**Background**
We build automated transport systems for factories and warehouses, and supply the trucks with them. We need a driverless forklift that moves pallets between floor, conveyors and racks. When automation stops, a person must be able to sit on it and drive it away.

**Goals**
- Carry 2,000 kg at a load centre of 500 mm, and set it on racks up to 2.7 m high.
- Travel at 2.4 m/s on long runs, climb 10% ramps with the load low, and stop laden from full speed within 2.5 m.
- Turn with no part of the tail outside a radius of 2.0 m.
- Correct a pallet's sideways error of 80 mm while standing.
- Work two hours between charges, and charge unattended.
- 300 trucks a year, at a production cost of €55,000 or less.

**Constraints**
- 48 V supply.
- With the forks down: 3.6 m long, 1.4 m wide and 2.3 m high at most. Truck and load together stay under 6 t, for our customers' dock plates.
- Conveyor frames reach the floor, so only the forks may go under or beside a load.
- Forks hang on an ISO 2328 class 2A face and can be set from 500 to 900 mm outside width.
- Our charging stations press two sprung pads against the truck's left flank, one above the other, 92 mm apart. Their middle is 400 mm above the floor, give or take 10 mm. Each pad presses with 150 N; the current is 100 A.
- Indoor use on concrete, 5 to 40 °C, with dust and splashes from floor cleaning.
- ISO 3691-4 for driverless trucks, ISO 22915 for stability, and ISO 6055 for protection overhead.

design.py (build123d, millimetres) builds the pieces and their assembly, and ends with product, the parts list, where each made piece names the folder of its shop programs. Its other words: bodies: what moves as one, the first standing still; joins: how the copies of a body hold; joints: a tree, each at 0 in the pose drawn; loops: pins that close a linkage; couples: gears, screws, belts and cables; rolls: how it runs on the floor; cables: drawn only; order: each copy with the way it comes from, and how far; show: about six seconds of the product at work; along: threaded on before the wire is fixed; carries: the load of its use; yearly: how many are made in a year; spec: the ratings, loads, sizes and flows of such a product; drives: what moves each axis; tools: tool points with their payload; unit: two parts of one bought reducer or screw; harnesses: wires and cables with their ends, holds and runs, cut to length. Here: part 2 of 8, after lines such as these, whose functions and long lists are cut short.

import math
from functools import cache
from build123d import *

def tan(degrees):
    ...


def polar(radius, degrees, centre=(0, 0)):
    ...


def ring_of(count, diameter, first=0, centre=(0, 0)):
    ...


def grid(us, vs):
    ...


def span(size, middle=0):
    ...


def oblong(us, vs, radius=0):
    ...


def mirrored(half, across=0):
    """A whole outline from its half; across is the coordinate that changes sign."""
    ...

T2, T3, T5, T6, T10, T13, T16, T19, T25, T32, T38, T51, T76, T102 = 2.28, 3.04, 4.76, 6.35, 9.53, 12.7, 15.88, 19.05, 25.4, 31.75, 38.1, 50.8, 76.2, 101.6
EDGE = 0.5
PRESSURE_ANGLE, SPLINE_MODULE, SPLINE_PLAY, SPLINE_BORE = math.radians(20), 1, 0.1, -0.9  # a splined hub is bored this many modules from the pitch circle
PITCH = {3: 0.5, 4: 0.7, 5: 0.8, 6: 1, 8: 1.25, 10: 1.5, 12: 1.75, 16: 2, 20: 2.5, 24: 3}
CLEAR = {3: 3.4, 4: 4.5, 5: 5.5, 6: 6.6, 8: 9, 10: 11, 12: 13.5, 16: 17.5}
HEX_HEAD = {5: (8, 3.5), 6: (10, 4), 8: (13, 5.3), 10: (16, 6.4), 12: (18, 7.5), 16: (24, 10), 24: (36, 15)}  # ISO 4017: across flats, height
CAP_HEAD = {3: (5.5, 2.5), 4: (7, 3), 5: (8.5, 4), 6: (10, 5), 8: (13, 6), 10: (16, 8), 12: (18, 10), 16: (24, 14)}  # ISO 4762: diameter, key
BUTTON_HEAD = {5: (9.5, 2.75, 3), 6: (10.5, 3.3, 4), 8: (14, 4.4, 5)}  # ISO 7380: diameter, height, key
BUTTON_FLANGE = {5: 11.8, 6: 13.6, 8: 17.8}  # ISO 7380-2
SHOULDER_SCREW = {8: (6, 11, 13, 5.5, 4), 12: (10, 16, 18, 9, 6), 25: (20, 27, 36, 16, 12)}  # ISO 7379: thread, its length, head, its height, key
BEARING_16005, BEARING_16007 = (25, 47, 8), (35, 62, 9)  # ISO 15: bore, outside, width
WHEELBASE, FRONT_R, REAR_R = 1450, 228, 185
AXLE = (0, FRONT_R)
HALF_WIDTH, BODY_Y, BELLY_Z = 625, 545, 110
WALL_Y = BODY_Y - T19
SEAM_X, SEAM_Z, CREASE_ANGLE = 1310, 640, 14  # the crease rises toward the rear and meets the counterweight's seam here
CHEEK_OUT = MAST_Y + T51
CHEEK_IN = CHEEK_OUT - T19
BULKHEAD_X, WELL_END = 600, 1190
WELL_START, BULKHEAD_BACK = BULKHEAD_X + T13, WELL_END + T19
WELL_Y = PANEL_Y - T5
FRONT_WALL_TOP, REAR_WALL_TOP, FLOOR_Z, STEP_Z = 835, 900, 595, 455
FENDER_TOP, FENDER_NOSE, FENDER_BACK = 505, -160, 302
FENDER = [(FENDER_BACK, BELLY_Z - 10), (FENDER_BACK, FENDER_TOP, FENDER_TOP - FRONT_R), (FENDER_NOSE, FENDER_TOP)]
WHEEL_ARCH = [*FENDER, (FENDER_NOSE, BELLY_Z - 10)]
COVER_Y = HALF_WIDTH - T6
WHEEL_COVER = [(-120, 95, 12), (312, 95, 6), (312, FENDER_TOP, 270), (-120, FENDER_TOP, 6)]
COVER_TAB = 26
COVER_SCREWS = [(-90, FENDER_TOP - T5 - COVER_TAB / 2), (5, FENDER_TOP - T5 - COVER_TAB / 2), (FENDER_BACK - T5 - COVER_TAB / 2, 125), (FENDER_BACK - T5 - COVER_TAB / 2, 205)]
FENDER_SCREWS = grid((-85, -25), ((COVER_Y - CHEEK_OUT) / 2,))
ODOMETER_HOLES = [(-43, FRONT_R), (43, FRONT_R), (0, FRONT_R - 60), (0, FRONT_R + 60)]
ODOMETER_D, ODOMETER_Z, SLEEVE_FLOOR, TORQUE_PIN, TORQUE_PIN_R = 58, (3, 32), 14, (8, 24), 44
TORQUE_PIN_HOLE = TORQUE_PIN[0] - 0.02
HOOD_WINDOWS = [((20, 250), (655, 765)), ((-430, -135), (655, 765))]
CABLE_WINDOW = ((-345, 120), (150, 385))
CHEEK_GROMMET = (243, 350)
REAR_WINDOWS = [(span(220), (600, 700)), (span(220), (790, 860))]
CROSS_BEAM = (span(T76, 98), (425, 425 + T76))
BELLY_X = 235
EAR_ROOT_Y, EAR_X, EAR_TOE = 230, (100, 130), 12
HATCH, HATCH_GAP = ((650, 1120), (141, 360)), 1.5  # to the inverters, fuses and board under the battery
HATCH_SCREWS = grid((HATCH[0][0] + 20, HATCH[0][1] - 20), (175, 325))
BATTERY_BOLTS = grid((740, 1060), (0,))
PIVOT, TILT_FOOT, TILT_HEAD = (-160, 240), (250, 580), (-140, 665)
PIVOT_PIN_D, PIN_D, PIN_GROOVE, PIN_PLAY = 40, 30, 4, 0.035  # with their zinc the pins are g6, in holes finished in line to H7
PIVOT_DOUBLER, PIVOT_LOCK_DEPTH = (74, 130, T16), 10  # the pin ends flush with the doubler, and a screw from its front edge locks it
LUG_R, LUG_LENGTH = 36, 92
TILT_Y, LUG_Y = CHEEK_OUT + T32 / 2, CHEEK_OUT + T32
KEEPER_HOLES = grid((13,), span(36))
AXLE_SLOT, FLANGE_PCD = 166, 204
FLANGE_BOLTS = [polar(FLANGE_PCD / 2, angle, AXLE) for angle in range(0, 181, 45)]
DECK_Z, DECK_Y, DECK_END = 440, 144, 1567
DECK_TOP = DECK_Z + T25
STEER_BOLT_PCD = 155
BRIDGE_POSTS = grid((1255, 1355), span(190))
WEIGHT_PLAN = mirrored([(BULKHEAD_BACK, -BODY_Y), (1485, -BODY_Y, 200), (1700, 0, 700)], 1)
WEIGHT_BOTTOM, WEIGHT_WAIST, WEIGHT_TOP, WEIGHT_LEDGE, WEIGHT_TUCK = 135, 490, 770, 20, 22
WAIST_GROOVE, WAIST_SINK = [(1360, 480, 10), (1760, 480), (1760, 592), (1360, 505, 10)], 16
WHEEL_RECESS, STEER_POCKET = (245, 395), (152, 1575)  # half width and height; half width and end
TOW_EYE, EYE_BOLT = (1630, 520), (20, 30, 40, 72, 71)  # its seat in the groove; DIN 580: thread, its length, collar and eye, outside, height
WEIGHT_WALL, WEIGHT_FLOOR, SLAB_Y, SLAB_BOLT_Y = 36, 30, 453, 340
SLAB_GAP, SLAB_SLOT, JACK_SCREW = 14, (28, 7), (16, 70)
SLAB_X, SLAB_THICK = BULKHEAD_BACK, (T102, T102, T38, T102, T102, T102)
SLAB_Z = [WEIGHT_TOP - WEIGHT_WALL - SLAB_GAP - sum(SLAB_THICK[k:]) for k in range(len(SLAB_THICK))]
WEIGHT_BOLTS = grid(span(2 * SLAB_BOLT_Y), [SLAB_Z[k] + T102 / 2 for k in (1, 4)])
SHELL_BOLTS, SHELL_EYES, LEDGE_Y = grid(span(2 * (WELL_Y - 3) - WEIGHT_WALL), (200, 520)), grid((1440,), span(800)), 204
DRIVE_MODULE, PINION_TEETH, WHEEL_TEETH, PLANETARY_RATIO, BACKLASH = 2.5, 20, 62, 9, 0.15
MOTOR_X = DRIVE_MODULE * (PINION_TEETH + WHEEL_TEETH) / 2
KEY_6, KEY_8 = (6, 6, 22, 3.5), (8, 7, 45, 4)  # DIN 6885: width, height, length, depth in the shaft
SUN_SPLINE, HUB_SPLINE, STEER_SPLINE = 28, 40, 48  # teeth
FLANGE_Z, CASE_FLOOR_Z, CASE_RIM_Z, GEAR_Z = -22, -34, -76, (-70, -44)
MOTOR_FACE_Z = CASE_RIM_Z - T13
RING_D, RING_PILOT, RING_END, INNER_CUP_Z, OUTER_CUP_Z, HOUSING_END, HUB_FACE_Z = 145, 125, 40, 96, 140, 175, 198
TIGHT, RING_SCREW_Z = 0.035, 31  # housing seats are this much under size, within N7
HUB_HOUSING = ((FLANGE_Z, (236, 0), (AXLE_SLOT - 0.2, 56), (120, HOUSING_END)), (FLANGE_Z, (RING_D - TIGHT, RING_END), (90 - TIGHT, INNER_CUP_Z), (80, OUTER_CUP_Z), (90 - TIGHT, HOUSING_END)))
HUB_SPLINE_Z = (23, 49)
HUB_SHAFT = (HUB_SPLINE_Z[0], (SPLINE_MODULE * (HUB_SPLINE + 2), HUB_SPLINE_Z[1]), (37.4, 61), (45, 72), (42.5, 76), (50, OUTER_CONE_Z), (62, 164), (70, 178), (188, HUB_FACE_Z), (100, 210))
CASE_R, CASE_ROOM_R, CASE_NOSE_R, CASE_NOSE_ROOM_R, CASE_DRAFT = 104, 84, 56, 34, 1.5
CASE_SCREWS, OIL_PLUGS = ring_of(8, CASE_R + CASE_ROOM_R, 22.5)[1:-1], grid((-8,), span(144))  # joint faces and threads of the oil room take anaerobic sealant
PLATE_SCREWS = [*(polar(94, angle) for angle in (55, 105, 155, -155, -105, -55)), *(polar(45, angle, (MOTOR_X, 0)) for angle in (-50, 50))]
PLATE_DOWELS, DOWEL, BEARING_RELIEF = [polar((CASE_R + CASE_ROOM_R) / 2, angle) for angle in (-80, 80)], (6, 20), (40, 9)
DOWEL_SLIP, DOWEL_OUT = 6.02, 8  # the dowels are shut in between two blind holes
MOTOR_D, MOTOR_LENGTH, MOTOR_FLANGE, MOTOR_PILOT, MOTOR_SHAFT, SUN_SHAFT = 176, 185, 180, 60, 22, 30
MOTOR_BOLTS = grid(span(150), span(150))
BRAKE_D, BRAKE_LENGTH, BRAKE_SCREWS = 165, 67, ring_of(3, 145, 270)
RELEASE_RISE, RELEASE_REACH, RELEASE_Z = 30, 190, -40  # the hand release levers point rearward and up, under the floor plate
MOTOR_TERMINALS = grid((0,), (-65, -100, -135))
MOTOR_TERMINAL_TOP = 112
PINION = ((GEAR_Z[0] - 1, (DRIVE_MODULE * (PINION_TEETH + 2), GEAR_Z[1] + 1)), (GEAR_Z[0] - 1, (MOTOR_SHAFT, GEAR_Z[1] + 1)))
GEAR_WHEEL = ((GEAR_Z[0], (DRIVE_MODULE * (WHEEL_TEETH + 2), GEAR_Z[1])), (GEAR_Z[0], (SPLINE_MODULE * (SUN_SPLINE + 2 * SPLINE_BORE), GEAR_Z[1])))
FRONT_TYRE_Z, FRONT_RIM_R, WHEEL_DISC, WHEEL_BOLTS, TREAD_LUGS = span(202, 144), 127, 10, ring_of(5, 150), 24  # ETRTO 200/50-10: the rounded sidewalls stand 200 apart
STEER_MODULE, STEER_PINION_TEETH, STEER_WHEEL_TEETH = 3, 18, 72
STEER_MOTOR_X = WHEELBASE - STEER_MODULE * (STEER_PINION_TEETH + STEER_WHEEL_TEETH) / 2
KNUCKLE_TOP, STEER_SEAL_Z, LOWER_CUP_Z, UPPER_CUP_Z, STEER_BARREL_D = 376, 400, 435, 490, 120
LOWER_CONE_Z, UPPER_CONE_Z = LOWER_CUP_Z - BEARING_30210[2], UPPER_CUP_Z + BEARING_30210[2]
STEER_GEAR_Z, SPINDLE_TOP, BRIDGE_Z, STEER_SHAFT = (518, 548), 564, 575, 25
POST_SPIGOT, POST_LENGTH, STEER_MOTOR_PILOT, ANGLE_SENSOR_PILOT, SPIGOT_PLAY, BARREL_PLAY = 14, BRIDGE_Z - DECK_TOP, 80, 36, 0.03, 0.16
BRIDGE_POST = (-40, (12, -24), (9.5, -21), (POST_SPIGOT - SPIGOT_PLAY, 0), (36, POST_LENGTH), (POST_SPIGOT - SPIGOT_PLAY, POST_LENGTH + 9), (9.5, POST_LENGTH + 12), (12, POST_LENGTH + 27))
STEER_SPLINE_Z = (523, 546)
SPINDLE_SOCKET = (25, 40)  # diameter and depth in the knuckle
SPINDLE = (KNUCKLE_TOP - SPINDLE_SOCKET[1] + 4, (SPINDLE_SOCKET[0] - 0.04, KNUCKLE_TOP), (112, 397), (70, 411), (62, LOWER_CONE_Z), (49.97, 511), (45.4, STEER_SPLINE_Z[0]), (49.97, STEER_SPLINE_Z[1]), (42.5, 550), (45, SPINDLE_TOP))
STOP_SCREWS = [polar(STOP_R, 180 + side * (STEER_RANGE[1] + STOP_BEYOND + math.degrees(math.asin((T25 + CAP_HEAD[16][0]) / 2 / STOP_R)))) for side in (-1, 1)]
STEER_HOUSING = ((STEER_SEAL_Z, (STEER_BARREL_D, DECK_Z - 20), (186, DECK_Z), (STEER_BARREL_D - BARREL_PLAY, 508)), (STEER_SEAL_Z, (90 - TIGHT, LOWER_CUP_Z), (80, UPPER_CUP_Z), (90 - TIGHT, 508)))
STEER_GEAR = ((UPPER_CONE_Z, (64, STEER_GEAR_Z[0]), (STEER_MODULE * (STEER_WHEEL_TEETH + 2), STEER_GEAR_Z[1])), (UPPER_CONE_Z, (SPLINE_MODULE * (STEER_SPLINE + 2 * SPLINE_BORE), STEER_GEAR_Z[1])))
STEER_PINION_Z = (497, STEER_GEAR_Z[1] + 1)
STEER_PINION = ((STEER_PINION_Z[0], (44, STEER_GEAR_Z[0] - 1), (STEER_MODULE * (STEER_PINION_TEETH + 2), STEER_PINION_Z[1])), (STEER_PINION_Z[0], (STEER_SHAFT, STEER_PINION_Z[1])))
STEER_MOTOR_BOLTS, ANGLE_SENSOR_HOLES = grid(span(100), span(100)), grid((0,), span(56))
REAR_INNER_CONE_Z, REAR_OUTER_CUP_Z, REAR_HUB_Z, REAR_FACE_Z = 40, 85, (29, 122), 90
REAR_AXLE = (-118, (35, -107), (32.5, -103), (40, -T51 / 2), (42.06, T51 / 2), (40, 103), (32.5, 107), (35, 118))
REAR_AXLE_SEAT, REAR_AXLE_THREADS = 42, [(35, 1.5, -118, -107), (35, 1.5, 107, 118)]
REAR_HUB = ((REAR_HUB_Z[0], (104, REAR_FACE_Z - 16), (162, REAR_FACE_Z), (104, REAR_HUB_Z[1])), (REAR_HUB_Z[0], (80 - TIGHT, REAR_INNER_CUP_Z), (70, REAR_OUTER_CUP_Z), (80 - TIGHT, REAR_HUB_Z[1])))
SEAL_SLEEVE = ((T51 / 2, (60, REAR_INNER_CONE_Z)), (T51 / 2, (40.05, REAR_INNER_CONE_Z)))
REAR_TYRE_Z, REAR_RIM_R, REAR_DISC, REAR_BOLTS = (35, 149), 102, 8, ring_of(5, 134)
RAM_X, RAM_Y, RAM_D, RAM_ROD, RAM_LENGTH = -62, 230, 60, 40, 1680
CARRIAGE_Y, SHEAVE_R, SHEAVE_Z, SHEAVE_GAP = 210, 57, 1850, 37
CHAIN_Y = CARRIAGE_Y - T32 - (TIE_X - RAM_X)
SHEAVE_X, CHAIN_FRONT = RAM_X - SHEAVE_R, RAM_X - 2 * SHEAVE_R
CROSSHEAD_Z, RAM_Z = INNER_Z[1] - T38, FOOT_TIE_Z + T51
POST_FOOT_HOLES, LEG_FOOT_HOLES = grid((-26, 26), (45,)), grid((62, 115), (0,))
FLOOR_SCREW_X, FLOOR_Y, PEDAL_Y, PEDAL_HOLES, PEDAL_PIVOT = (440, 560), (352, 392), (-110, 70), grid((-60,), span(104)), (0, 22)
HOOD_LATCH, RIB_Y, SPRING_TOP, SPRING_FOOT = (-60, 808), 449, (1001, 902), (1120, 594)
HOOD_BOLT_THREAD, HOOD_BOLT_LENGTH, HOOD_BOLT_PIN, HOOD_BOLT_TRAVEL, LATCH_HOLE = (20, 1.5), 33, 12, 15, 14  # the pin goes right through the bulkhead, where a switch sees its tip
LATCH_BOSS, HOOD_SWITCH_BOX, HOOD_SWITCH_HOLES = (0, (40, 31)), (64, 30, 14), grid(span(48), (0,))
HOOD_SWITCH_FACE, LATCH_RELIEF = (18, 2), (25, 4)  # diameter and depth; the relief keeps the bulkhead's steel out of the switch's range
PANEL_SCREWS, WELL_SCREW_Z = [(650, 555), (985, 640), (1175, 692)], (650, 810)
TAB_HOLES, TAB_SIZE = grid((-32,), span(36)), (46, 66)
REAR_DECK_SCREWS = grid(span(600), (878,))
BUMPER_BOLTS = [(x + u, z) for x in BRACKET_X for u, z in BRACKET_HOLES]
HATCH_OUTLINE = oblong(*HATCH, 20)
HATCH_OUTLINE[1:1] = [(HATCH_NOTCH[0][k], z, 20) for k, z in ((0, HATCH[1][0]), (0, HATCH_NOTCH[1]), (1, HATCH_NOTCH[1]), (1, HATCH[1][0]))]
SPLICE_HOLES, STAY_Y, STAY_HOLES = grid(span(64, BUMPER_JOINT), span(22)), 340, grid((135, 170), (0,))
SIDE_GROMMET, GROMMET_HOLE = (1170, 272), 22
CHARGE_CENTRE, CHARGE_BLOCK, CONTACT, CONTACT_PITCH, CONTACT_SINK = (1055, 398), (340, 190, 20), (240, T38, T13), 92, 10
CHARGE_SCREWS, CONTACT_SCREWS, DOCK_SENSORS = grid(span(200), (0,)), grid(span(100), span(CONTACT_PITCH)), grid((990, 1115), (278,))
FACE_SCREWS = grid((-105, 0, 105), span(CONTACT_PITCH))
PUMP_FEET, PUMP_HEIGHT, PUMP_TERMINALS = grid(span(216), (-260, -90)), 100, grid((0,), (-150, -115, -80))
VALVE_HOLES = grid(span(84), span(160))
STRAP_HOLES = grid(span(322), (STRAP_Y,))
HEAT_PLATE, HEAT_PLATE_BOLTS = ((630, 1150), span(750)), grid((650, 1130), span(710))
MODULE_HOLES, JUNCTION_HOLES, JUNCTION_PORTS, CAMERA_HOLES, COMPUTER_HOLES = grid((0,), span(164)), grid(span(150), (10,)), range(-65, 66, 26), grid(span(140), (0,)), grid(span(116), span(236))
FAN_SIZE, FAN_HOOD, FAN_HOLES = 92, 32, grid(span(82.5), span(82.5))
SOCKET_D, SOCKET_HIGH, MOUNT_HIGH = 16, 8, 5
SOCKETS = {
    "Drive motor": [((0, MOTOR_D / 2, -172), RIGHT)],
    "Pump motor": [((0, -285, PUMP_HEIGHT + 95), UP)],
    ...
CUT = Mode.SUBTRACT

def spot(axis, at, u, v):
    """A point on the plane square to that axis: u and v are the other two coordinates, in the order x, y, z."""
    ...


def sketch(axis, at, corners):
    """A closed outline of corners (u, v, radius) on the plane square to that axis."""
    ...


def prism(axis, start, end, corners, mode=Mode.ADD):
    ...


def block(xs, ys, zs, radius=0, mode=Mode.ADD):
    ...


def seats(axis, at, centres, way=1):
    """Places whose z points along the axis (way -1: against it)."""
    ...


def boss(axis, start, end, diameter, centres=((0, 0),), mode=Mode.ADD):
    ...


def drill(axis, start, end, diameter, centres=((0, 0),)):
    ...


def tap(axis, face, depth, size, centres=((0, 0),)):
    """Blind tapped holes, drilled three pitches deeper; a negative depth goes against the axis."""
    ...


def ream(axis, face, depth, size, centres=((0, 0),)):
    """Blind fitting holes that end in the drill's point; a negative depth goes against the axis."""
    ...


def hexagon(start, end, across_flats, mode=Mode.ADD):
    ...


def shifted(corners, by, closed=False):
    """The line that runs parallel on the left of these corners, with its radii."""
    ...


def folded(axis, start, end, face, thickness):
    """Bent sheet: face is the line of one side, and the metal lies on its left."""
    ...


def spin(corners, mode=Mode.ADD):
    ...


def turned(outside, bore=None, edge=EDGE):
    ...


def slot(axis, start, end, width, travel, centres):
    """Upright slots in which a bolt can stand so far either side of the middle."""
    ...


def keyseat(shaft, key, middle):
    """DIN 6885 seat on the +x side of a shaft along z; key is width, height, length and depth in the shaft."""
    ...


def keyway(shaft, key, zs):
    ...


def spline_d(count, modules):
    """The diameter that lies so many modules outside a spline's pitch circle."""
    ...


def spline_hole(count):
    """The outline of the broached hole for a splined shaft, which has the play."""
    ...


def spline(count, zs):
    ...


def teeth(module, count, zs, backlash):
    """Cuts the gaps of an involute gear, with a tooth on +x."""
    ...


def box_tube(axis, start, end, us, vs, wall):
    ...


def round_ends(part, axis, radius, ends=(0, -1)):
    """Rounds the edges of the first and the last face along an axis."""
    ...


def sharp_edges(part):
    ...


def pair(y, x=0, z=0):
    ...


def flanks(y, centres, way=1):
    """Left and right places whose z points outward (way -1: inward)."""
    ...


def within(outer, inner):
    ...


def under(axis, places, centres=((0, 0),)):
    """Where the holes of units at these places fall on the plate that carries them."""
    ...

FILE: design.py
def bought(name, finish=None, material=None, grams=None, **more):
    return {key: value for key, value in {"bought": name, "finish": finish, "material": material, "grams": grams, **more}.items() if value}


def threads(axis, start, end, size, centres=((0, 0),), male=False, pitch=None):
    return [{"male": male, "d": size, "pitch": pitch or PITCH[size], "from": list(spot(axis, start, *c)), "to": list(spot(axis, end, *c))} for c in centres]


def board_rail(number):
    """The fused branch on pin 1 of that header of a control board."""
    return next(name for last, name in ((2, "VSAFE"), (3, "VFRONT"), (10, "VPORTS"), (14, "VSAFE"), (18, "VOUT"), (19, "VMAST")) if number <= last)


def sockets(name):
    with Locations(*[Location(Plane(foot, z_dir=out)) for foot, out in SOCKETS[name]]):
        Cylinder(SOCKET_D / 2, 2 * SOCKET_HIGH)


# ================================================================ standard parts


@cache
def make_bolt(size, length):
    flats, high = HEX_HEAD[size]
    with BuildPart() as bolt:
        hexagon(0, high, flats)
        spin([(flats / 2 - 0.2, high), (flats, high), (flats, high - 0.3 * flats)], CUT)
        boss("z", -length, 0, size)
    return bolt.part


@cache
def make_cap_screw(size, length):
    head, key = CAP_HEAD[size]
    with BuildPart() as screw:
        boss("z", 0, size, head)
        boss("z", -length, 0, size)
        hexagon(size / 2, size, key, CUT)
    return screw.part


@cache
def make_set_screw(size, length):
    with BuildPart() as screw:
        turned((-length, (size, 0)))
        hexagon(-0.6 * size, 0, size / 2, CUT)
    return screw.part


@cache
def make_flanged_screw(size, length):
    with BuildPart() as screw:
        add(make_button_screw(size, length))
        boss("z", 0, 0.2 * size, BUTTON_FLANGE[size])
    return screw.part


def flanged_screw(size, length, finish="zinc steel"):
    return bought(f"flanged button head screw ISO 7380-2 M{size} x {length} with locking patch", finish, "steel", threads=threads("z", 0, -length, size, male=True))


@cache
def make_button_screw(size, length):
    head, high, key = BUTTON_HEAD[size]
    with BuildPart() as screw:
        spin([(0, -length), (size / 2, -length), (size / 2, 0), (head / 2, 0), (head / 2, 0.15 * high), (0.38 * head, 0.8 * high, 0.4 * head), (0.62 * key, high), (0, high)])
        hexagon(0.35 * high, high, key, CUT)
    return screw.part


@cache
def make_countersunk_screw(size, length):
    with BuildPart() as screw:
        spin([(0, -length), (size / 2, -length), (size / 2, -0.62 * size), (1.12 * size, 0), (0, 0)])
        hexagon(-0.45 * size, 0, BUTTON_HEAD[size][2], CUT)
    return screw.part


@cache
def make_shoulder_screw(size, length):
    thread, thread_length, head, high, key = SHOULDER_SCREW[size]
    with BuildPart() as screw:
        turned((-thread_length, (thread, 0), (size - 0.06, length), (head, length + high)), edge=0.2)
        hexagon(length + 0.4 * high, length + high, key, CUT)
    return screw.part


def shoulder_screw(size, length):
    thread, thread_length = SHOULDER_SCREW[size][:2]
    return bought(f"shoulder screw ISO 7379 {size} x {length}, M{thread}", "blackened steel", "alloy steel 12.9", threads=threads("z", 0, -thread_length, thread, male=True))


@cache
def make_nut(size, high):
    with BuildPart() as nut:
        hexagon(0, high, HEX_HEAD[size][0])
        drill("z", 0, high, size)
    return nut.part


@cache
def make_eye_bolt(size, length, eye, outside, high):
    with BuildPart() as bolt:
        turned((-length, (size, 0), (eye, 14)))
        with Locations(Pos(0, 0, high - outside / 2) * Rot(90, 0, 0)):
            Torus((outside + eye) / 4, (outside - eye) / 4)
    return bolt.part


@cache
def make_split_pin(size, grip):
    wire = size - 0.3
    with BuildPart() as pin:
        boss("z", -grip - size, 1, wire)
        boss("y", *span(size), 2 * size, [(0, size)])
        drill("y", *span(size), size, [(0, size)])
        for side in (-1, 1):  # the spread legs
            with Locations(Pos(0, 0, -grip - 2) * Rot(side * 55, 0, 0) * Pos(0, 0, -5)):
                Box(wire - 0.5, wire / 2, 10)
    return pin.part


@cache
def make_ring(bore, outside, width, edge=EDGE):
    with BuildPart() as ring:
        turned((0, (outside, width)), (0, (bore, width)), edge)
    return ring.part


@cache
def make_lock_nut(size, outside, high):
    with BuildPart() as nut:
        turned((0, (outside, high)), (0, (size, high)))
        with PolarLocations(outside / 2, 4):
            Box(5, 6, 2 * high, mode=CUT)
    return nut.part


@cache
def make_circlip(groove, outside, thick):
    with BuildPart() as clip:
        boss("z", 0, thick, outside)
        drill("z", 0, thick, groove)
        block((0, outside), span(5), (0, thick), mode=CUT)
    return clip.part


@cache
def make_key(shaft, key):
    with BuildPart() as part:
        prism("x", shaft / 2 - key[3], shaft / 2 - key[3] + key[1], oblong(span(key[0]), span(key[2]), key[0] / 2))
    return part.part


def make_inner_ring(bearing):  # the balls are left out
    bore, outside, width = bearing
    return make_ring(bore, (bore + outside) / 2 - 0.1, width, 0.3)


def make_outer_ring(bearing):
    bore, outside, width = bearing
    return make_ring((bore + outside) / 2, outside, width, 0.3)


@cache
def make_dowel(size, length):
    with BuildPart() as pin:
        turned((0, (size + 0.008, length)))  # m6
    return pin.part


def raceway(bearing, z):
    return bearing[1] / 2 - 8 + z * tan(15)


@cache
def make_bearing_cup(bearing):
    _, outside, _, _, cup = bearing
    with BuildPart() as ring:
        spin([(raceway(bearing, 0), 0), (outside / 2, 0, 1.5), (outside / 2, cup), (raceway(bearing, cup), cup)])
    return ring.part


@cache
def make_bearing_cone(bearing):
    bore, _, width, cone, cup = bearing
    rib = bore / 2 + 7
    with BuildPart() as ring:  # rollers and cage as one band
        spin([(bore / 2, width - cone), (rib - 3, width - cone), (rib - 3, 3), (raceway(bearing, 3) - 0.05, 3), (raceway(bearing, cup) - 0.05, cup), (rib, cup + 2), (rib, width), (bore / 2, width, 1.5)])
    return ring.part


@cache
def make_shaft_seal(bore, outside, width):
    with BuildPart() as seal:
        spin([(bore / 2, 2), (bore / 2 + 2, 1), (bore / 2 + 3, width - 2), (outside / 2 - 2, width - 2), (outside / 2 - 2, 0), (outside / 2, 0, 0.5), (outside / 2, width), (bore / 2 + 1, width)])
    return seal.part


# ================================================================ frame


def crease(x):
    return SEAM_Z + (x - SEAM_X) * tan(CREASE_ANGLE)


def keeper_seats(places, pin, angles):
    """Places of the keeper plates that stand in the grooves of the pins at these places."""
    return [at * Rot(0, 0, angle) * Pos(pin / 2 - PIN_GROOVE + 0.3, 0, 0) for at, angle in zip(places, angles)]


PIVOT_PINS, FOOT_PINS, HEAD_PINS = flanks(CHEEK_OUT + PIVOT_DOUBLER[2], [PIVOT]), flanks(CHEEK_IN, [TILT_FOOT], -1), flanks(LUG_Y + T19, [TILT_HEAD])
FOOT_KEEPERS, HEAD_KEEPERS = keeper_seats(FOOT_PINS, PIN_D, (0, 0)), keeper_seats(HEAD_PINS, PIN_D, (180, 180))


@cache
def make_cheek():
    nose, ear, half = PIVOT[0] - 45, TILT_FOOT[0] - 34, AXLE_SLOT / 2
    with BuildPart() as cheek:
        prism("y", 0, T19, [(nose, 140, 30), (-half, 140, 12), (-half, FRONT_R + half, half), (half, FRONT_R + half, half), (half, BELLY_Z, 12), (BULKHEAD_X, BELLY_Z), (BULKHEAD_X, FLOOR_Z),
                            (345, FLOOR_Z, 20), (300, TILT_FOOT[1] + LUG_R, 20), (ear, TILT_FOOT[1] + LUG_R, 30), (ear, FENDER_TOP, 20), (-120, FENDER_TOP, 30), (nose, 350, 40)])
        drill("y", 0, T19, CLEAR[16], FLANGE_BOLTS)
        drill("y", 0, T19, PIVOT_PIN_D, [PIVOT])
        drill("y", 0, T19, PIN_D, [TILT_FOOT])
        drill("y", 0, T19, GROMMET_HOLE, [CHEEK_GROMMET])
        drill("y", 0, T19, 6, under("y", FOOT_KEEPERS[:1], KEEPER_HOLES))
        tap("z", FLOOR_Z, -14, 6, grid(FLOOR_SCREW_X, (T19 / 2,)))
    return cheek.part


@cache
def make_pivot_doubler():
    wide, high, thick = PIVOT_DOUBLER
    with BuildPart() as plate:
        prism("y", 0, thick, oblong(span(wide, PIVOT[0]), span(high, PIVOT[1]), 20))
        drill("y", 0, thick, PIVOT_PIN_D, [PIVOT])
        drill("x", PIVOT[0] - wide / 2, PIVOT[0], 8, [(thick / 2, PIVOT[1])])
    return plate.part


def side_plate():
    prism("y", 0, T19, [(200, BELLY_Z), (SEAM_X, BELLY_Z), (SEAM_X, SEAM_Z), (200, crease(200))])
    prism("y", 0, T19, WHEEL_ARCH, CUT)
    drill("y", 0, T19, 8, BUMPER_BOLTS)
    drill("y", 0, T19, GROMMET_HOLE, [SIDE_GROMMET])


@cache
def make_left_side_plate():
    with BuildPart() as plate:
        side_plate()
        drill("y", 0, T19, 8, under("y", CHARGE_AT, CHARGE_SCREWS))
        drill("y", 0, T19, 16, DOCK_SENSORS)
        drill("y", 0, T19, 20, under("y", CHARGE_AT, FACE_SCREWS))  # air round the live screws' tips
        prism("y", 0, T19, oblong(span(150, CHARGE_CENTRE[0]), span(140, CHARGE_CENTRE[1]), 20), CUT)
    return plate.part


@cache
def make_right_side_plate():
    with BuildPart() as plate:
        side_plate()
        prism("y", 0, T19, HATCH_OUTLINE, CUT)
    return plate.part


@cache
def make_hatch():
    with BuildPart() as hatch:
        prism("y", 0, T19, shifted(HATCH_OUTLINE, HATCH_GAP, True))
        drill("y", 0, T19, CLEAR[8], HATCH_SCREWS)
    return hatch.part


@cache
def make_hatch_bar():
    with BuildPart() as bar:
        block((13 - T51, 13), span(T13), (HATCH[1][0] + 6, HATCH[1][1] + 12))
        drill("y", *span(T13), 8, [(0, z) for _, z in HATCH_SCREWS[:2]])
    return bar.part


@cache
def make_front_bulkhead():
    with BuildPart() as wall:
        prism("x", 0, T13, mirrored([(WALL_Y, BELLY_Z), (WALL_Y, STEP_Z + T5), (WELL_Y, STEP_Z + T5), (WELL_Y, FRONT_WALL_TOP)]))
        for ys, zs in (*HOOD_WINDOWS, CABLE_WINDOW):
            prism("x", 0, T13, oblong(ys, zs, 12), CUT)
        with Locations(*seats("x", T13 - LATCH_RELIEF[1], [HOOD_LATCH])):
            CounterSinkHole(LATCH_HOLE / 2, LATCH_RELIEF[0] / 2, T13, 118)  # the relief ends in its drill's point
        drill("x", 0, T13, 5, under("x", FRONT_BOXES, JUNCTION_HOLES) + under("x", HOOD_SWITCH_AT, HOOD_SWITCH_HOLES))
        for side in (-1, 1):
            tap("y", side * WELL_Y, -side * 14, 6, grid((T13 / 2,), WELL_SCREW_Z))
    return wall.part


@cache
def make_rear_bulkhead():
    shoulder = crease(WELL_END) - 5
    with BuildPart() as wall:
        prism("x", 0, T19, mirrored([(WALL_Y, BELLY_Z), (WALL_Y, shoulder), (WELL_Y, shoulder), (WELL_Y, REAR_WALL_TOP)]))
        for ys, zs in REAR_WINDOWS:
            prism("x", 0, T19, oblong(ys, zs, 20), CUT)
        slot("x", 0, T19, *SLAB_SLOT, WEIGHT_BOLTS)
        drill("x", 0, T19, CLEAR[16] + 1, SHELL_BOLTS)
        drill("x", 0, T19, FAN_SIZE - 6, under("x", FAN_AT))
        drill("x", 0, T19, 4, under("x", FAN_AT, FAN_HOLES))
        drill("x", 0, T19, 6, REAR_DECK_SCREWS)
        for side in (-1, 1):
            tap("y", side * WELL_Y, -side * 14, 6, grid((T19 / 2,), WELL_SCREW_Z))
    return wall.part


@cache
def make_well_floor():
    with BuildPart() as floor:
        block((WELL_START, WELL_END), span(2 * WALL_Y), (0, T25))
        drill("z", 0, T25, 8, HEAT_PLATE_BOLTS)
    return floor.part


@cache
def make_belly_plate():
    (tip, neck), toe = EAR_X, CHEEK_IN - EAR_TOE
    with BuildPart() as plate:
        prism("z", 0, T13, mirrored([(BELLY_X, EAR_ROOT_Y, 100), (neck, toe, 60), (tip, toe), (tip, CHEEK_IN), (BULKHEAD_X, CHEEK_IN)], 1))
        drill("z", 0, T13, 10, under("z", PUMP_AT, PUMP_FEET))
        drill("z", 0, T13, 8, under("z", TANK_AT, STRAP_HOLES))
    return plate.part


@cache
def make_cross_beam():
    with BuildPart() as beam:
        box_tube("y", -CHEEK_IN, CHEEK_IN, *CROSS_BEAM, T6)
    return beam.part


@cache
def make_valve_shelf():
    with BuildPart() as shelf:
        prism("z", 0, T13, mirrored([(CROSS_BEAM[0][1], 100), (285, 100, 10)], 1))
        drill("z", 0, T13, 8, under("z", VALVE_AT, VALVE_HOLES))
    return shelf.part


@cache
def make_battery_rail():
    with BuildPart() as rail:
        block((WELL_START, WELL_END), span(T102), (0, T25))
        drill("z", 0, T25, 12, BATTERY_BOLTS)
    return rail.part


@cache
def make_fender():
    with BuildPart() as fender:
        folded("y", 0, COVER_Y - CHEEK_OUT, FENDER, T5)
        drill("z", FENDER_TOP - T5, FENDER_TOP, 6, FENDER_SCREWS)
    return fender.part


@cache
def make_cover_tab():
    with BuildPart() as tab:
        block(span(COVER_TAB), span(COVER_TAB), (0, T10))
        drill("z", 0, T10, 6)
    return tab.part


@cache
def make_wheel_cover():
    with BuildPart() as cover:
        prism("y", 0, T6, WHEEL_COVER)
        drill("y", 0, T6, CLEAR[6], COVER_SCREWS + ODOMETER_HOLES)
    return cover.part


@cache
def make_step():
    radius = FENDER_TOP - FRONT_R
    front = FENDER_BACK - radius + math.sqrt(radius ** 2 - (STEP_Z - FRONT_R) ** 2)
    with BuildPart() as step:
        block((front, BULKHEAD_X), (0, WALL_Y - CHEEK_OUT), (0, T5))
        drill("z", 0, T5, 14, grid(range(360, 570, 40), span(70, (WALL_Y - CHEEK_OUT) / 2)))
    return step.part


@cache
def make_step_skirt():
    with BuildPart() as skirt:
        prism("y", 0, T5, oblong((150, BULKHEAD_X), (355, STEP_Z)))
        prism("y", 0, T5, WHEEL_ARCH, CUT)
    return skirt.part


@cache
def make_tilt_spacer():
    with BuildPart() as spacer:
        block((LUG_R + 2, LUG_LENGTH - 4), span(57.15), (0, T32))
    return spacer.part


@cache
def make_tilt_lug():
    with BuildPart() as lug:
        prism("z", 0, T19, mirrored([(-LUG_R + 2, LUG_R, 30), (LUG_LENGTH, LUG_R, 5)], 1))
        drill("z", 0, T19, PIN_D)
        drill("z", 0, T19, 6, under("z", keeper_seats([Pos()], PIN_D, [0]), KEEPER_HOLES))
    return lug.part


@cache
def make_steering_deck():
    with BuildPart() as deck:
        prism("z", 0, T25, mirrored([(BULKHEAD_BACK, DECK_Y), (DECK_END, DECK_Y, 100)], 1))
        drill("z", 0, T25, STEER_BARREL_D, [(WHEELBASE, 0)])
        drill("z", 0, T25, CLEAR[12], ring_of(6, STEER_BOLT_PCD, 30, (WHEELBASE, 0)))
        drill("z", 0, T25, POST_SPIGOT, BRIDGE_POSTS)
    return deck.part


@cache
def make_deck_gusset():
    with BuildPart() as gusset:
        prism("y", 0, T16, [(BULKHEAD_BACK, DECK_TOP), (WHEELBASE + 20, DECK_TOP), (WHEELBASE + 20, DECK_TOP + 30, 10), (BULKHEAD_BACK + 30, 720, 10), (BULKHEAD_BACK, 720)])
    return gusset.part


def weight_plan(inset, front=BULKHEAD_BACK):
    corners = shifted(WEIGHT_PLAN, inset)
    return [(front, corners[0][1]), *corners[1:-1], (front, corners[-1][1])]


@cache
def weight_body(front):
    """The counterweight's outside, drafted both ways from its waist."""
    rise = WEIGHT_TOP - WEIGHT_WAIST
    with BuildPart() as body:
        loft([sketch("z", WEIGHT_WAIST, weight_plan(0, front)), sketch("z", WEIGHT_TOP, weight_plan(rise * tan(1.2), front))], ruled=True)
        prism("y", -600, 600, [(1000, crease(1000)), (1750, crease(1750)), (1750, 900), (1000, 900)], CUT)
        loft([sketch("z", WEIGHT_WAIST, weight_plan(WEIGHT_LEDGE - rise * tan(1.2), front)), sketch("z", WEIGHT_TOP, weight_plan(WEIGHT_LEDGE, front))], ruled=True)
        loft([sketch("z", WEIGHT_BOTTOM, weight_plan(WEIGHT_TUCK, front)), sketch("z", WEIGHT_WAIST, weight_plan(6, front))], ruled=True)
    return body.part


def weight_room():
    """The room for the two packs of slabs."""
    levels, side, back = ((WEIGHT_BOTTOM + WEIGHT_FLOOR, WEIGHT_TUCK), (WEIGHT_WAIST, 6), (WEIGHT_TOP - WEIGHT_WALL, 15)), WELL_Y - 3 - WEIGHT_WALL, SEAM_X + 4 + WEIGHT_WALL
    with BuildPart() as room:
        loft([sketch("z", z, weight_plan(inset + WEIGHT_WALL, SLAB_X - 20)) for z, inset in levels], ruled=True)
        for way in (-1, 1):
            block((BULKHEAD_BACK - 80, back), (way * side, way * (BODY_Y + 60)), (WEIGHT_BOTTOM, WEIGHT_TOP), WEIGHT_WALL, CUT)
        fillet(sharp_edges(room), 8)
    return room.part


@cache
def weight_hollow(front):
    """Wheel recess, steering pocket, and the rebates for the frame's side plates."""
    with BuildPart() as hollow:
        add(weight_room())
        block((front, BULKHEAD_BACK), span(2 * BODY_Y + 120), (WEIGHT_BOTTOM - 60, WEIGHT_TOP + 60))
        prism("x", front, 1720, mirrored([(WHEEL_RECESS[0] + 6, WEIGHT_BOTTOM - 60), (*WHEEL_RECESS, 60)]))
        prism("z", WEIGHT_BOTTOM, WEIGHT_TOP + 60, mirrored([(front, STEER_POCKET[0]), (STEER_POCKET[1], STEER_POCKET[0], 110)], 1))
        for side in (-1, 1):
            prism("z", WEIGHT_BOTTOM - 60, WEIGHT_TOP + 60, [(front, side * (WELL_Y - 3)), (SEAM_X + 4, side * (WELL_Y - 3), 6), (SEAM_X + 4, side * (BODY_Y + 60)), (front, side * (BODY_Y + 60))])
    return hollow.part


def weight_groove():
    """The groove round the waist, which widens toward the tail, with the tow eye's seat."""
    with BuildPart() as groove:
        prism("y", *span(2 * BODY_Y + 80), WAIST_GROOVE)
        prism("z", WEIGHT_BOTTOM, WEIGHT_TOP, weight_plan(WAIST_SINK), CUT)
        prism("x", TOW_EYE[0], TOW_EYE[0] + WAIST_SINK, oblong(span(120), span(56, TOW_EYE[1]), 10))
    return groove.part


@cache
def make_counterweight():
    with BuildPart() as weight:
        add(weight_body(BULKHEAD_BACK - 20))
        add(weight_hollow(BULKHEAD_BACK - 80), mode=CUT)
        add(weight_groove(), mode=CUT)
        tap("x", BULKHEAD_BACK, 35, 16, SHELL_BOLTS)
        tap("x", TOW_EYE[0], -EYE_BOLT[1] - 2, EYE_BOLT[0], [(0, TOW_EYE[1])])
        drill("z", WEIGHT_TOP - WEIGHT_WALL, WEIGHT_TOP, 16, SHELL_EYES)
        tap("z", WEIGHT_TOP, -20, 12, under("z", POST_FEET, POST_FOOT_HOLES))
        tap("z", WEIGHT_TOP, -15, 6, under("z", SKIRT_FEET, TAB_HOLES) + under("z", REAR_UNITS, MODULE_HOLES))
        tap("z", WEIGHT_BOTTOM, 18, 10, under("z", BUMPER_STAYS, STAY_HOLES))
    return weight.part


@cache
def make_weight_ledge():
    with BuildPart() as ledge:
        block((0, T51), span(T76), (-T19, 0))
    return ledge.part


def slab(inner, thick):
    (x0, y0, _), (x1, *_) = weight_plan(WEIGHT_TUCK + WEIGHT_WALL + 4)[1:3]
    tail = lambda y: x1 + (x1 - x0) * y / y0
    prism("z", *span(thick), [(SLAB_X, inner, 10), (tail(inner), inner, 25), (tail(SLAB_Y), SLAB_Y, 60), (SLAB_X, SLAB_Y, 10)])


def slab_places(*layers):
    return [Pos(0, 0, SLAB_Z[k] + SLAB_THICK[k] / 2) * Rot(turn, 0, 0) for turn in (180, 0) for k in layers]


@cache
def make_lower_slab():
    with BuildPart() as part:
        slab(WHEEL_RECESS[0] + 6, T102)
        tap("x", SLAB_X, 50, 24, [(SLAB_BOLT_Y, 0)])
    return part.part


@cache
def make_middle_slab():
    with BuildPart() as part:
        slab(STEER_POCKET[0] + 6, T38)
    return part.part


@cache
def make_upper_slab():
    with BuildPart() as part:
        slab(STEER_POCKET[0] + 6, T102)
        tap("x", SLAB_X, 50, 24, [(SLAB_BOLT_Y, 0)])
    return part.part


# ================================================================ drive units

DRIVES = flanks(CHEEK_IN, [AXLE])
MOTORS = [at * Pos(MOTOR_X, 0, MOTOR_FACE_Z) * Rot(0, 0, turn) for at, turn in zip(DRIVES, (0, 180))]
ROTORS = within(DRIVES, [Pos(MOTOR_X, 0, 0) * Rot(0, 0, 180 / PINION_TEETH)])
ODOMETERS = [at * Pos(0, 0, HUB_SHAFT[-1][1]) * Rot(0, 0, turn) for at, turn in zip(DRIVES, (0, 180))]
BRAKES = [at * Pos(0, 0, -MOTOR_LENGTH) * Rot(0, 0, turn) for at, turn in zip(MOTORS, (RELEASE_RISE, 180 - RELEASE_RISE))]
PLUG_SEATS = within(DRIVES, seats("z", MOTOR_FACE_Z, OIL_PLUGS, -1))
FLIP = Rot(180, 0, 0)
PLANETARY_SET = "two-stage planetary gear set 9:1, 145 mm, with input ball bearing 16007, 1000 Nm, 2000 Nm peak"
BRAKE = "spring-applied brake 24 V 50 W, 45 Nm, with latching hand release"
ODOMETER = "hollow-shaft wheel encoder with own bearings and torque arm, two channels, CANopen Safety, 24 V"


def along(places, z, flipped=False):
    return within(places, [Pos(0, 0, z) * FLIP if flipped else Pos(0, 0, z)])


@cache
def make_hub_housing():
    with BuildPart() as housing:
        turned(*HUB_HOUSING)
        drill("z", FLANGE_Z, 0, 16, ring_of(8, FLANGE_PCD))
        with Locations(*seats("z", 0, CASE_SCREWS)):
            CounterSinkHole(CLEAR[8] / 2, 9, -FLANGE_Z, 90)
        for axis in "xy":
            drill(axis, *span(AXLE_SLOT), 10, [(0, RING_SCREW_Z)])
    return housing.part

@cache
def make_hub_shaft():
    with BuildPart() as shaft:
        turned(HUB_SHAFT)
        spline(HUB_SPLINE, HUB_SPLINE_Z)
        drill("z", HOUSING_END, HUB_FACE_Z, 16, WHEEL_BOLTS)
        tap("z", HUB_SHAFT[-1][1], -14, 8)
    return shaft.part


@cache
def make_planetary_ring():
    with BuildPart() as ring:
        turned((CASE_FLOOR_Z, (RING_PILOT, FLANGE_Z), (RING_D, RING_END)), (CASE_FLOOR_Z, (BEARING_16007[1], CASE_FLOOR_Z + BEARING_16007[2]), (56, -23), (129, RING_END)))
        drill("z", CASE_FLOOR_Z, -23, 12, ring_of(4, 88))  # oil ways to the hub bearings
        for axis, way in grid("xy", (-1, 1)):
            drill(axis, way * (RING_D / 2 - 6), way * RING_D, 10.1, [(0, RING_SCREW_Z)])
    return ring.part


@cache
def make_planetary_carrier():  # both carriers, their planets and the second sun as one body
    with BuildPart() as carrier:
        turned((FLANGE_Z, (128, RING_END - 2), (66, 58)), (FLANGE_Z, (66.2, -9), (20, HUB_SPLINE_Z[0]), (spline_d(HUB_SPLINE, SPLINE_BORE), 58)))
        prism("z", HUB_SPLINE_Z[0], 58, spline_hole(HUB_SPLINE), CUT)
    return carrier.part


@cache
def make_planetary_sun():
    with BuildPart() as sun:
        turned((CASE_RIM_Z - BEARING_16005[2], (BEARING_16005[0] + 0.012, CASE_RIM_Z), (SUN_SHAFT, GEAR_Z[0] - 1.6), (28.6, GEAR_Z[0]), (SUN_SHAFT, GEAR_Z[1]), (40, CASE_FLOOR_Z), (BEARING_16007[0], FLANGE_Z), (66, -10)))
        spline(SUN_SPLINE, (CASE_RIM_Z, GEAR_Z[1]))
    return sun.part


@cache
def make_gear_wheel():
    with BuildPart() as wheel:
        turned(*GEAR_WHEEL)
        prism("z", *GEAR_Z, spline_hole(SUN_SPLINE), CUT)
        teeth(DRIVE_MODULE, WHEEL_TEETH, GEAR_Z, BACKLASH)
    return wheel.part


@cache
def make_drive_pinion():
    zs = (PINION[0][0], PINION[0][-1][1])
    with BuildPart() as pinion:
        turned(*PINION)
        keyway(MOTOR_SHAFT, KEY_6, zs)
        teeth(DRIVE_MODULE, PINION_TEETH, zs, BACKLASH)
    return pinion.part


def pear(z, large, small):
    """The outline round the wheel's circle and the pinion's."""
    lean = math.degrees(math.acos((large - small) / MOTOR_X))
    with BuildSketch(Plane.XY.offset(z), mode=Mode.PRIVATE) as outline:
        with BuildLine():
            ThreePointArc(*(polar(large, angle) for angle in (lean, 180, -lean)))
            Line(polar(large, -lean), polar(small, -lean, (MOTOR_X, 0)))
            ThreePointArc(*(polar(small, angle, (MOTOR_X, 0)) for angle in (-lean, 0, lean)))
            Line(polar(small, lean, (MOTOR_X, 0)), polar(large, lean))
        make_face()
    return outline.sketch


def drafted(z, *radii):
    return pear(z, *(r - (z - CASE_RIM_Z) * tan(CASE_DRAFT) for r in radii))


def case_room(rim):
    with BuildPart() as room:
        loft([drafted(z, CASE_ROOM_R, CASE_NOSE_ROOM_R) for z in (rim, CASE_FLOOR_Z)], ruled=True)
        round_ends(room, "z", 3, [-1])
    return room.part


def case_casting(stock):
    """The gear case's outside, drafted from its rim, with that much stock on both faces."""
    with BuildPart() as tub:
        loft([drafted(z, CASE_R, CASE_NOSE_R) for z in (CASE_RIM_Z - stock, FLANGE_Z + stock)], ruled=True)
    return tub.part


@cache
def make_gear_case():
    with BuildPart() as case:
        add(case_casting(0))
        add(case_room(CASE_RIM_Z), mode=CUT)
        drill("z", CASE_FLOOR_Z, FLANGE_Z, RING_PILOT + 0.1)
        tap("z", FLANGE_Z, -16, 8, CASE_SCREWS)
        ream("z", CASE_RIM_Z, DOWEL[1] - DOWEL_OUT + 0.5, DOWEL[0], PLATE_DOWELS)
        tap("z", CASE_RIM_Z, 16, 8, PLATE_SCREWS)
    return case.part


@cache
def make_breather():
    with BuildPart() as plug:
        add(make_bolt(10, 12))
        turned((HEX_HEAD[10][1], (9, 8), (14, 14)))
        drill("z", -12, 8, 4)
    return plug.part


@cache
def make_motor_plate(drilled=True):
    zs = (MOTOR_FACE_Z, CASE_RIM_Z)
    with BuildPart() as plate:
        prism("z", *zs, mirrored([(-CASE_R, CASE_R, CASE_R), (40, CASE_R, 100), (90, MOTOR_FLANGE / 2, 100), (MOTOR_X + MOTOR_FLANGE / 2, MOTOR_FLANGE / 2, 14)], 1))
        drill("z", *zs, MOTOR_PILOT + 0.4, [(MOTOR_X, 0)])
        drill("z", *zs, 10, [(MOTOR_X + x, y) for x, y in MOTOR_BOLTS] + OIL_PLUGS)
        if drilled:
            ream("z", CASE_RIM_Z, -DOWEL_OUT - 0.5, DOWEL_SLIP, PLATE_DOWELS)
            for diameter, depth in (BEARING_16005[1:], BEARING_RELIEF):
                drill("z", CASE_RIM_Z - depth, CASE_RIM_Z, diameter)
            with Locations(*seats("z", MOTOR_FACE_Z, PLATE_SCREWS, -1)):
                CounterSinkHole(CLEAR[8] / 2, 9, T13, 90)
    return plate.part


@cache
def make_drive_motor():
    with BuildPart() as motor:
        turned((-MOTOR_LENGTH, (MOTOR_D, -160), (MOTOR_D - 6, -35), (MOTOR_D, 0), (MOTOR_PILOT, 5)), edge=1)
        block(span(MOTOR_FLANGE), span(MOTOR_FLANGE), (-14, 0), 14)
        block(span(44), (70, MOTOR_TERMINAL_TOP - 10), (-155, -45), 4)
        boss("y", 70, MOTOR_TERMINAL_TOP, 18, MOTOR_TERMINALS)
        sockets("Drive motor")
        drill("y", MOTOR_TERMINAL_TOP - 16, MOTOR_TERMINAL_TOP, 8, MOTOR_TERMINALS)
        drill("z", -14, 0, CLEAR[10], MOTOR_BOLTS)
        drill("z", -MOTOR_LENGTH, 16 - MOTOR_LENGTH, 8, BRAKE_SCREWS)
        drill("z", -MOTOR_LENGTH, 5, 30.1)
        drill("z", -155.2, -29.8, 101)
    return motor.part


@cache
def make_drive_rotor():
    back = MOTOR_FACE_Z - MOTOR_LENGTH
    with BuildPart() as rotor:
        turned((back - 2, (30, MOTOR_FACE_Z - 155), (100, MOTOR_FACE_Z - 30), (30, GEAR_Z[0] - 1), (MOTOR_SHAFT, GEAR_Z[1] + 1), (21, GEAR_Z[1] + 2.3), (MOTOR_SHAFT, GEAR_Z[1] + 5)))
        hexagon(back - 20, back - 2, 24)
        keyseat(MOTOR_SHAFT, KEY_6, sum(GEAR_Z) / 2)
    return rotor.part


@cache
def make_brake():
    yoke = BRAKE_D / 2 + 8
    with BuildPart() as brake:
        turned((-BRAKE_LENGTH, (BRAKE_D, -20), (BRAKE_D - 4, -4), (BRAKE_D, 0)), (-BRAKE_LENGTH, (40, -14.1), (128, -3.9), (40, 0)))
        drill("z", -BRAKE_LENGTH, 0, CLEAR[8], under("z", [Rot(0, 0, -RELEASE_RISE)], BRAKE_SCREWS))
        folded("z", *span(20, RELEASE_Z), mirrored([(-10, -yoke), (yoke, -yoke, yoke)], 1), 5)
        for side in (-1, 1):
            boss("y", side * (BRAKE_D / 2 - 2), side * yoke, 10, [(0, RELEASE_Z)])
        boss("x", yoke - 2, RELEASE_REACH, 10, [(0, RELEASE_Z)])
        boss("x", RELEASE_REACH - 35, RELEASE_REACH, 20, [(0, RELEASE_Z)])
    return brake.part


@cache
def make_brake_disc():
    with BuildPart() as disc:
        boss("z", -14, -4, 125)
        hexagon(-14, -4, 24.1, CUT)
    return disc.part


def rim_bed(radius, zs):
    """The line along which a solid tyre sits on its rim."""
    return [(radius + 22, zs[0] + 8), (radius, zs[0] + 16), (radius, zs[1] - 16), (radius + 22, zs[1] - 8)]


def rim(radius, zs, face, disc, pilot, bolts, size):
    bed = rim_bed(radius, zs)
    spin([*bed, *shifted(bed, 5)[::-1]])
    spin(oblong((pilot / 2 + 0.1, radius - 2), (face, face + disc)))
    drill("z", face, face + disc, CLEAR[size], bolts)


def tyre(outside, radius, zs):
    spin([*rim_bed(radius, zs), (radius + 45, zs[1], 30), (outside, zs[1] - 10, 22), (outside, zs[0] + 10, 22), (radius + 45, zs[0], 30)])


@cache
def make_front_rim():
    with BuildPart() as wheel:
        rim(FRONT_RIM_R, FRONT_TYRE_Z, HUB_FACE_Z, WHEEL_DISC, HUB_SHAFT[-1][0], WHEEL_BOLTS, 16)
    return wheel.part


@cache
def make_front_tyre():
    with BuildPart() as wheel:
        tyre(FRONT_R, FRONT_RIM_R, FRONT_TYRE_Z)
        for z, turn in zip(FRONT_TYRE_Z, (0, 180 / TREAD_LUGS)):
            with Locations((0, 0, z)), PolarLocations(FRONT_R, TREAD_LUGS, turn):
                Box(36, 14, 170, mode=CUT)
    return wheel.part


@cache
def make_odometer():
    back, face = ODOMETER_Z[0] + 0.1, ODOMETER_Z[1] - 0.1
    with BuildPart() as encoder:
        turned((back, (ODOMETER_D, face)), (back, (20.1, face)))
        block(span(22), (-TORQUE_PIN_R - 12, -20), (face - 4, face - 1), 4)
        block(span(TORQUE_PIN[0] + 0.05), (-2 * TORQUE_PIN_R, 10 - TORQUE_PIN_R), ODOMETER_Z, 3, CUT)
        sockets("Odometer")
    return encoder.part


@cache
def make_odometer_sleeve():
    back, face = ODOMETER_Z
    with BuildPart() as sleeve:
        turned((0, (26, back), (20, face), (26, face + 2)), (0, (8.2, SLEEVE_FLOOR), (14, face + 2)))
    return sleeve.part


@cache
def make_torque_plate():
    with BuildPart() as plate:
        prism("y", 0, T6, [(-60, FRONT_R, 12), (0, FRONT_R - 84, 12), (60, FRONT_R, 12), (0, FRONT_R + 84, 12)])
        drill("y", 0, T6, 6, ODOMETER_HOLES)
        drill("y", 0, T6, TORQUE_PIN_HOLE, [(0, FRONT_R - TORQUE_PIN_R)])
    return plate.part


@cache
def make_encoder_magnet():
    with BuildPart() as holder:
        hexagon(0, 6, 13)
        boss("z", -10, 0, 8)
    return holder.part


# ================================================================ steering and rear wheels

STEER_AT = [Pos(WHEELBASE, 0, 0)]
STEER_MOTOR_AT = [Pos(STEER_MOTOR_X, 0, BRIDGE_Z + T13)]
STEER_PINION_AT = [Pos(STEER_MOTOR_X, 0, 0) * Rot(0, 0, 180 / STEER_PINION_TEETH)]
REAR_WHEELS = flanks(0, [(WHEELBASE, REAR_R)])
STEERING_MOTOR = "AC steering motor 48 V 800 W with encoder, temperature sensor and planetary gearbox 64:1, 145 Nm"


@cache
def make_knuckle(bored=True):
    with BuildPart() as knuckle:
        prism("z", *span(T51), mirrored([(46, -46, 40), (46, 60, 100), (38, KNUCKLE_TOP - REAR_R)]))
        if bored:
            drill("z", *span(T51), REAR_AXLE_SEAT)
            ream("y", KNUCKLE_TOP - REAR_R, -SPINDLE_SOCKET[1], SPINDLE_SOCKET[0])
    return knuckle.part


@cache
def make_spindle():
    with BuildPart() as spindle:
        turned(SPINDLE)
        spline(STEER_SPLINE, STEER_SPLINE_Z)
        tap("z", SPINDLE_TOP, -14, 8)
    return spindle.part


@cache
def make_steering_housing():
    with BuildPart() as housing:
        turned(*STEER_HOUSING)
        drill("z", STEER_SEAL_Z, DECK_Z, 12, ring_of(6, STEER_BOLT_PCD, 30))
    return housing.part


@cache
def make_steering_gear():
    with BuildPart() as wheel:
        turned(*STEER_GEAR)
        prism("z", UPPER_CONE_Z, STEER_GEAR_Z[1], spline_hole(STEER_SPLINE), CUT)
        drill("z", *STEER_GEAR_Z, 16, STOP_SCREWS)
        teeth(STEER_MODULE, STEER_WHEEL_TEETH, STEER_GEAR_Z, BACKLASH)
    return wheel.part


@cache
def make_steering_pinion():
    with BuildPart() as pinion:
        turned(*STEER_PINION)
        keyway(STEER_SHAFT, KEY_8, STEER_PINION_Z)
        teeth(STEER_MODULE, STEER_PINION_TEETH, STEER_PINION_Z, BACKLASH)
    return pinion.part


@cache
def make_bridge_post():
    with BuildPart() as post:
        turned(BRIDGE_POST)
    return post.part


@cache
def make_steering_bridge():
    with BuildPart() as bridge:
        prism("z", 0, T13, mirrored([(1233, 117, 15), (1385, 117, 15), (WHEELBASE + 35, 35, 15)], 1))
        drill("z", 0, T13, POST_SPIGOT, BRIDGE_POSTS)
        drill("z", 0, T13, STEER_MOTOR_PILOT, [(STEER_MOTOR_X, 0)])
        drill("z", 0, T13, 8, under("z", STEER_MOTOR_AT, STEER_MOTOR_BOLTS))
        drill("z", 0, T13, ANGLE_SENSOR_PILOT, [(WHEELBASE, 0)])
        drill("z", 0, T13, 5, under("z", STEER_AT, ANGLE_SENSOR_HOLES))
    return bridge.part


@cache
def make_steering_stop():
    with BuildPart() as stop:
        block(span(T32), span(T25), (STEER_GEAR_Z[1] + 3 - BRIDGE_Z, 0))
    return stop.part


@cache
def make_steering_motor():
    with BuildPart() as motor:
        turned((-8, (STEER_MOTOR_PILOT - SPIGOT_PLAY, 0), (112, 110), (122, 240), (90, 255)), edge=1)
        block(span(122), span(122), (0, 12), 10)
        block(span(50), (50, 78), (195, 238), 4)
        sockets("Steering motor")
        drill("z", 0, 12, CLEAR[8], STEER_MOTOR_BOLTS)
        drill("z", -8, 40.1, 35.1)
    return motor.part


@cache
def make_steering_motor_shaft():
    low, high = STEER_PINION_Z
    with BuildPart() as shaft:
        turned((low - 4, (STEER_SHAFT, low - 1.3), (23.9, low), (STEER_SHAFT, high), (35, BRIDGE_Z + T13 + 40)))
        keyseat(STEER_SHAFT, KEY_8, (low + high) / 2)
    return shaft.part


@cache
def make_angle_sensor():
    with BuildPart() as sensor:
        turned((-15, (ANGLE_SENSOR_PILOT - SPIGOT_PLAY, 0), (42, 28), (14, 38)))
        block(span(24), span(72), (0, 6), 8)
        drill("z", 0, 6, CLEAR[5], ANGLE_SENSOR_HOLES)
    return sensor.part


@cache
def make_rear_axle():
    with BuildPart() as axle:
        turned(REAR_AXLE)
    return axle.part


@cache
def make_seal_sleeve():
    with BuildPart() as sleeve:
        turned(*SEAL_SLEEVE)
    return sleeve.part


@cache
def make_rear_hub():
    with BuildPart() as hub:
        turned(*REAR_HUB)
        drill("z", REAR_HUB_Z[0], REAR_FACE_Z, 12, REAR_BOLTS)
    return hub.part


@cache
def make_grease_cap():
    with BuildPart() as cap:
        turned((-8, (80.35, 0), (85, 2), (78, 10)))
        drill("z", -8, 8.5, 75)
    return cap.part


@cache
def make_rear_rim():
    with BuildPart() as wheel:
        rim(REAR_RIM_R, REAR_TYRE_Z, REAR_FACE_Z, REAR_DISC, REAR_HUB[0][-1][0] + 1, REAR_BOLTS, 12)
    return wheel.part


@cache
def make_rear_tyre():
    with BuildPart() as wheel:
        tyre(REAR_R, REAR_RIM_R, REAR_TYRE_Z)
        for z in span(30, sum(REAR_TYRE_Z) / 2):
            spin(oblong((REAR_R - 8, REAR_R + 1), span(6, z)), CUT)
    return wheel.part


# ================================================================ mast

RAMS = pair(RAM_Y, RAM_X, RAM_Z)
SHEAVE_PINS = flanks(CHAIN_Y - SHEAVE_GAP / 2 - T16, [(SHEAVE_X, SHEAVE_Z)], -1)
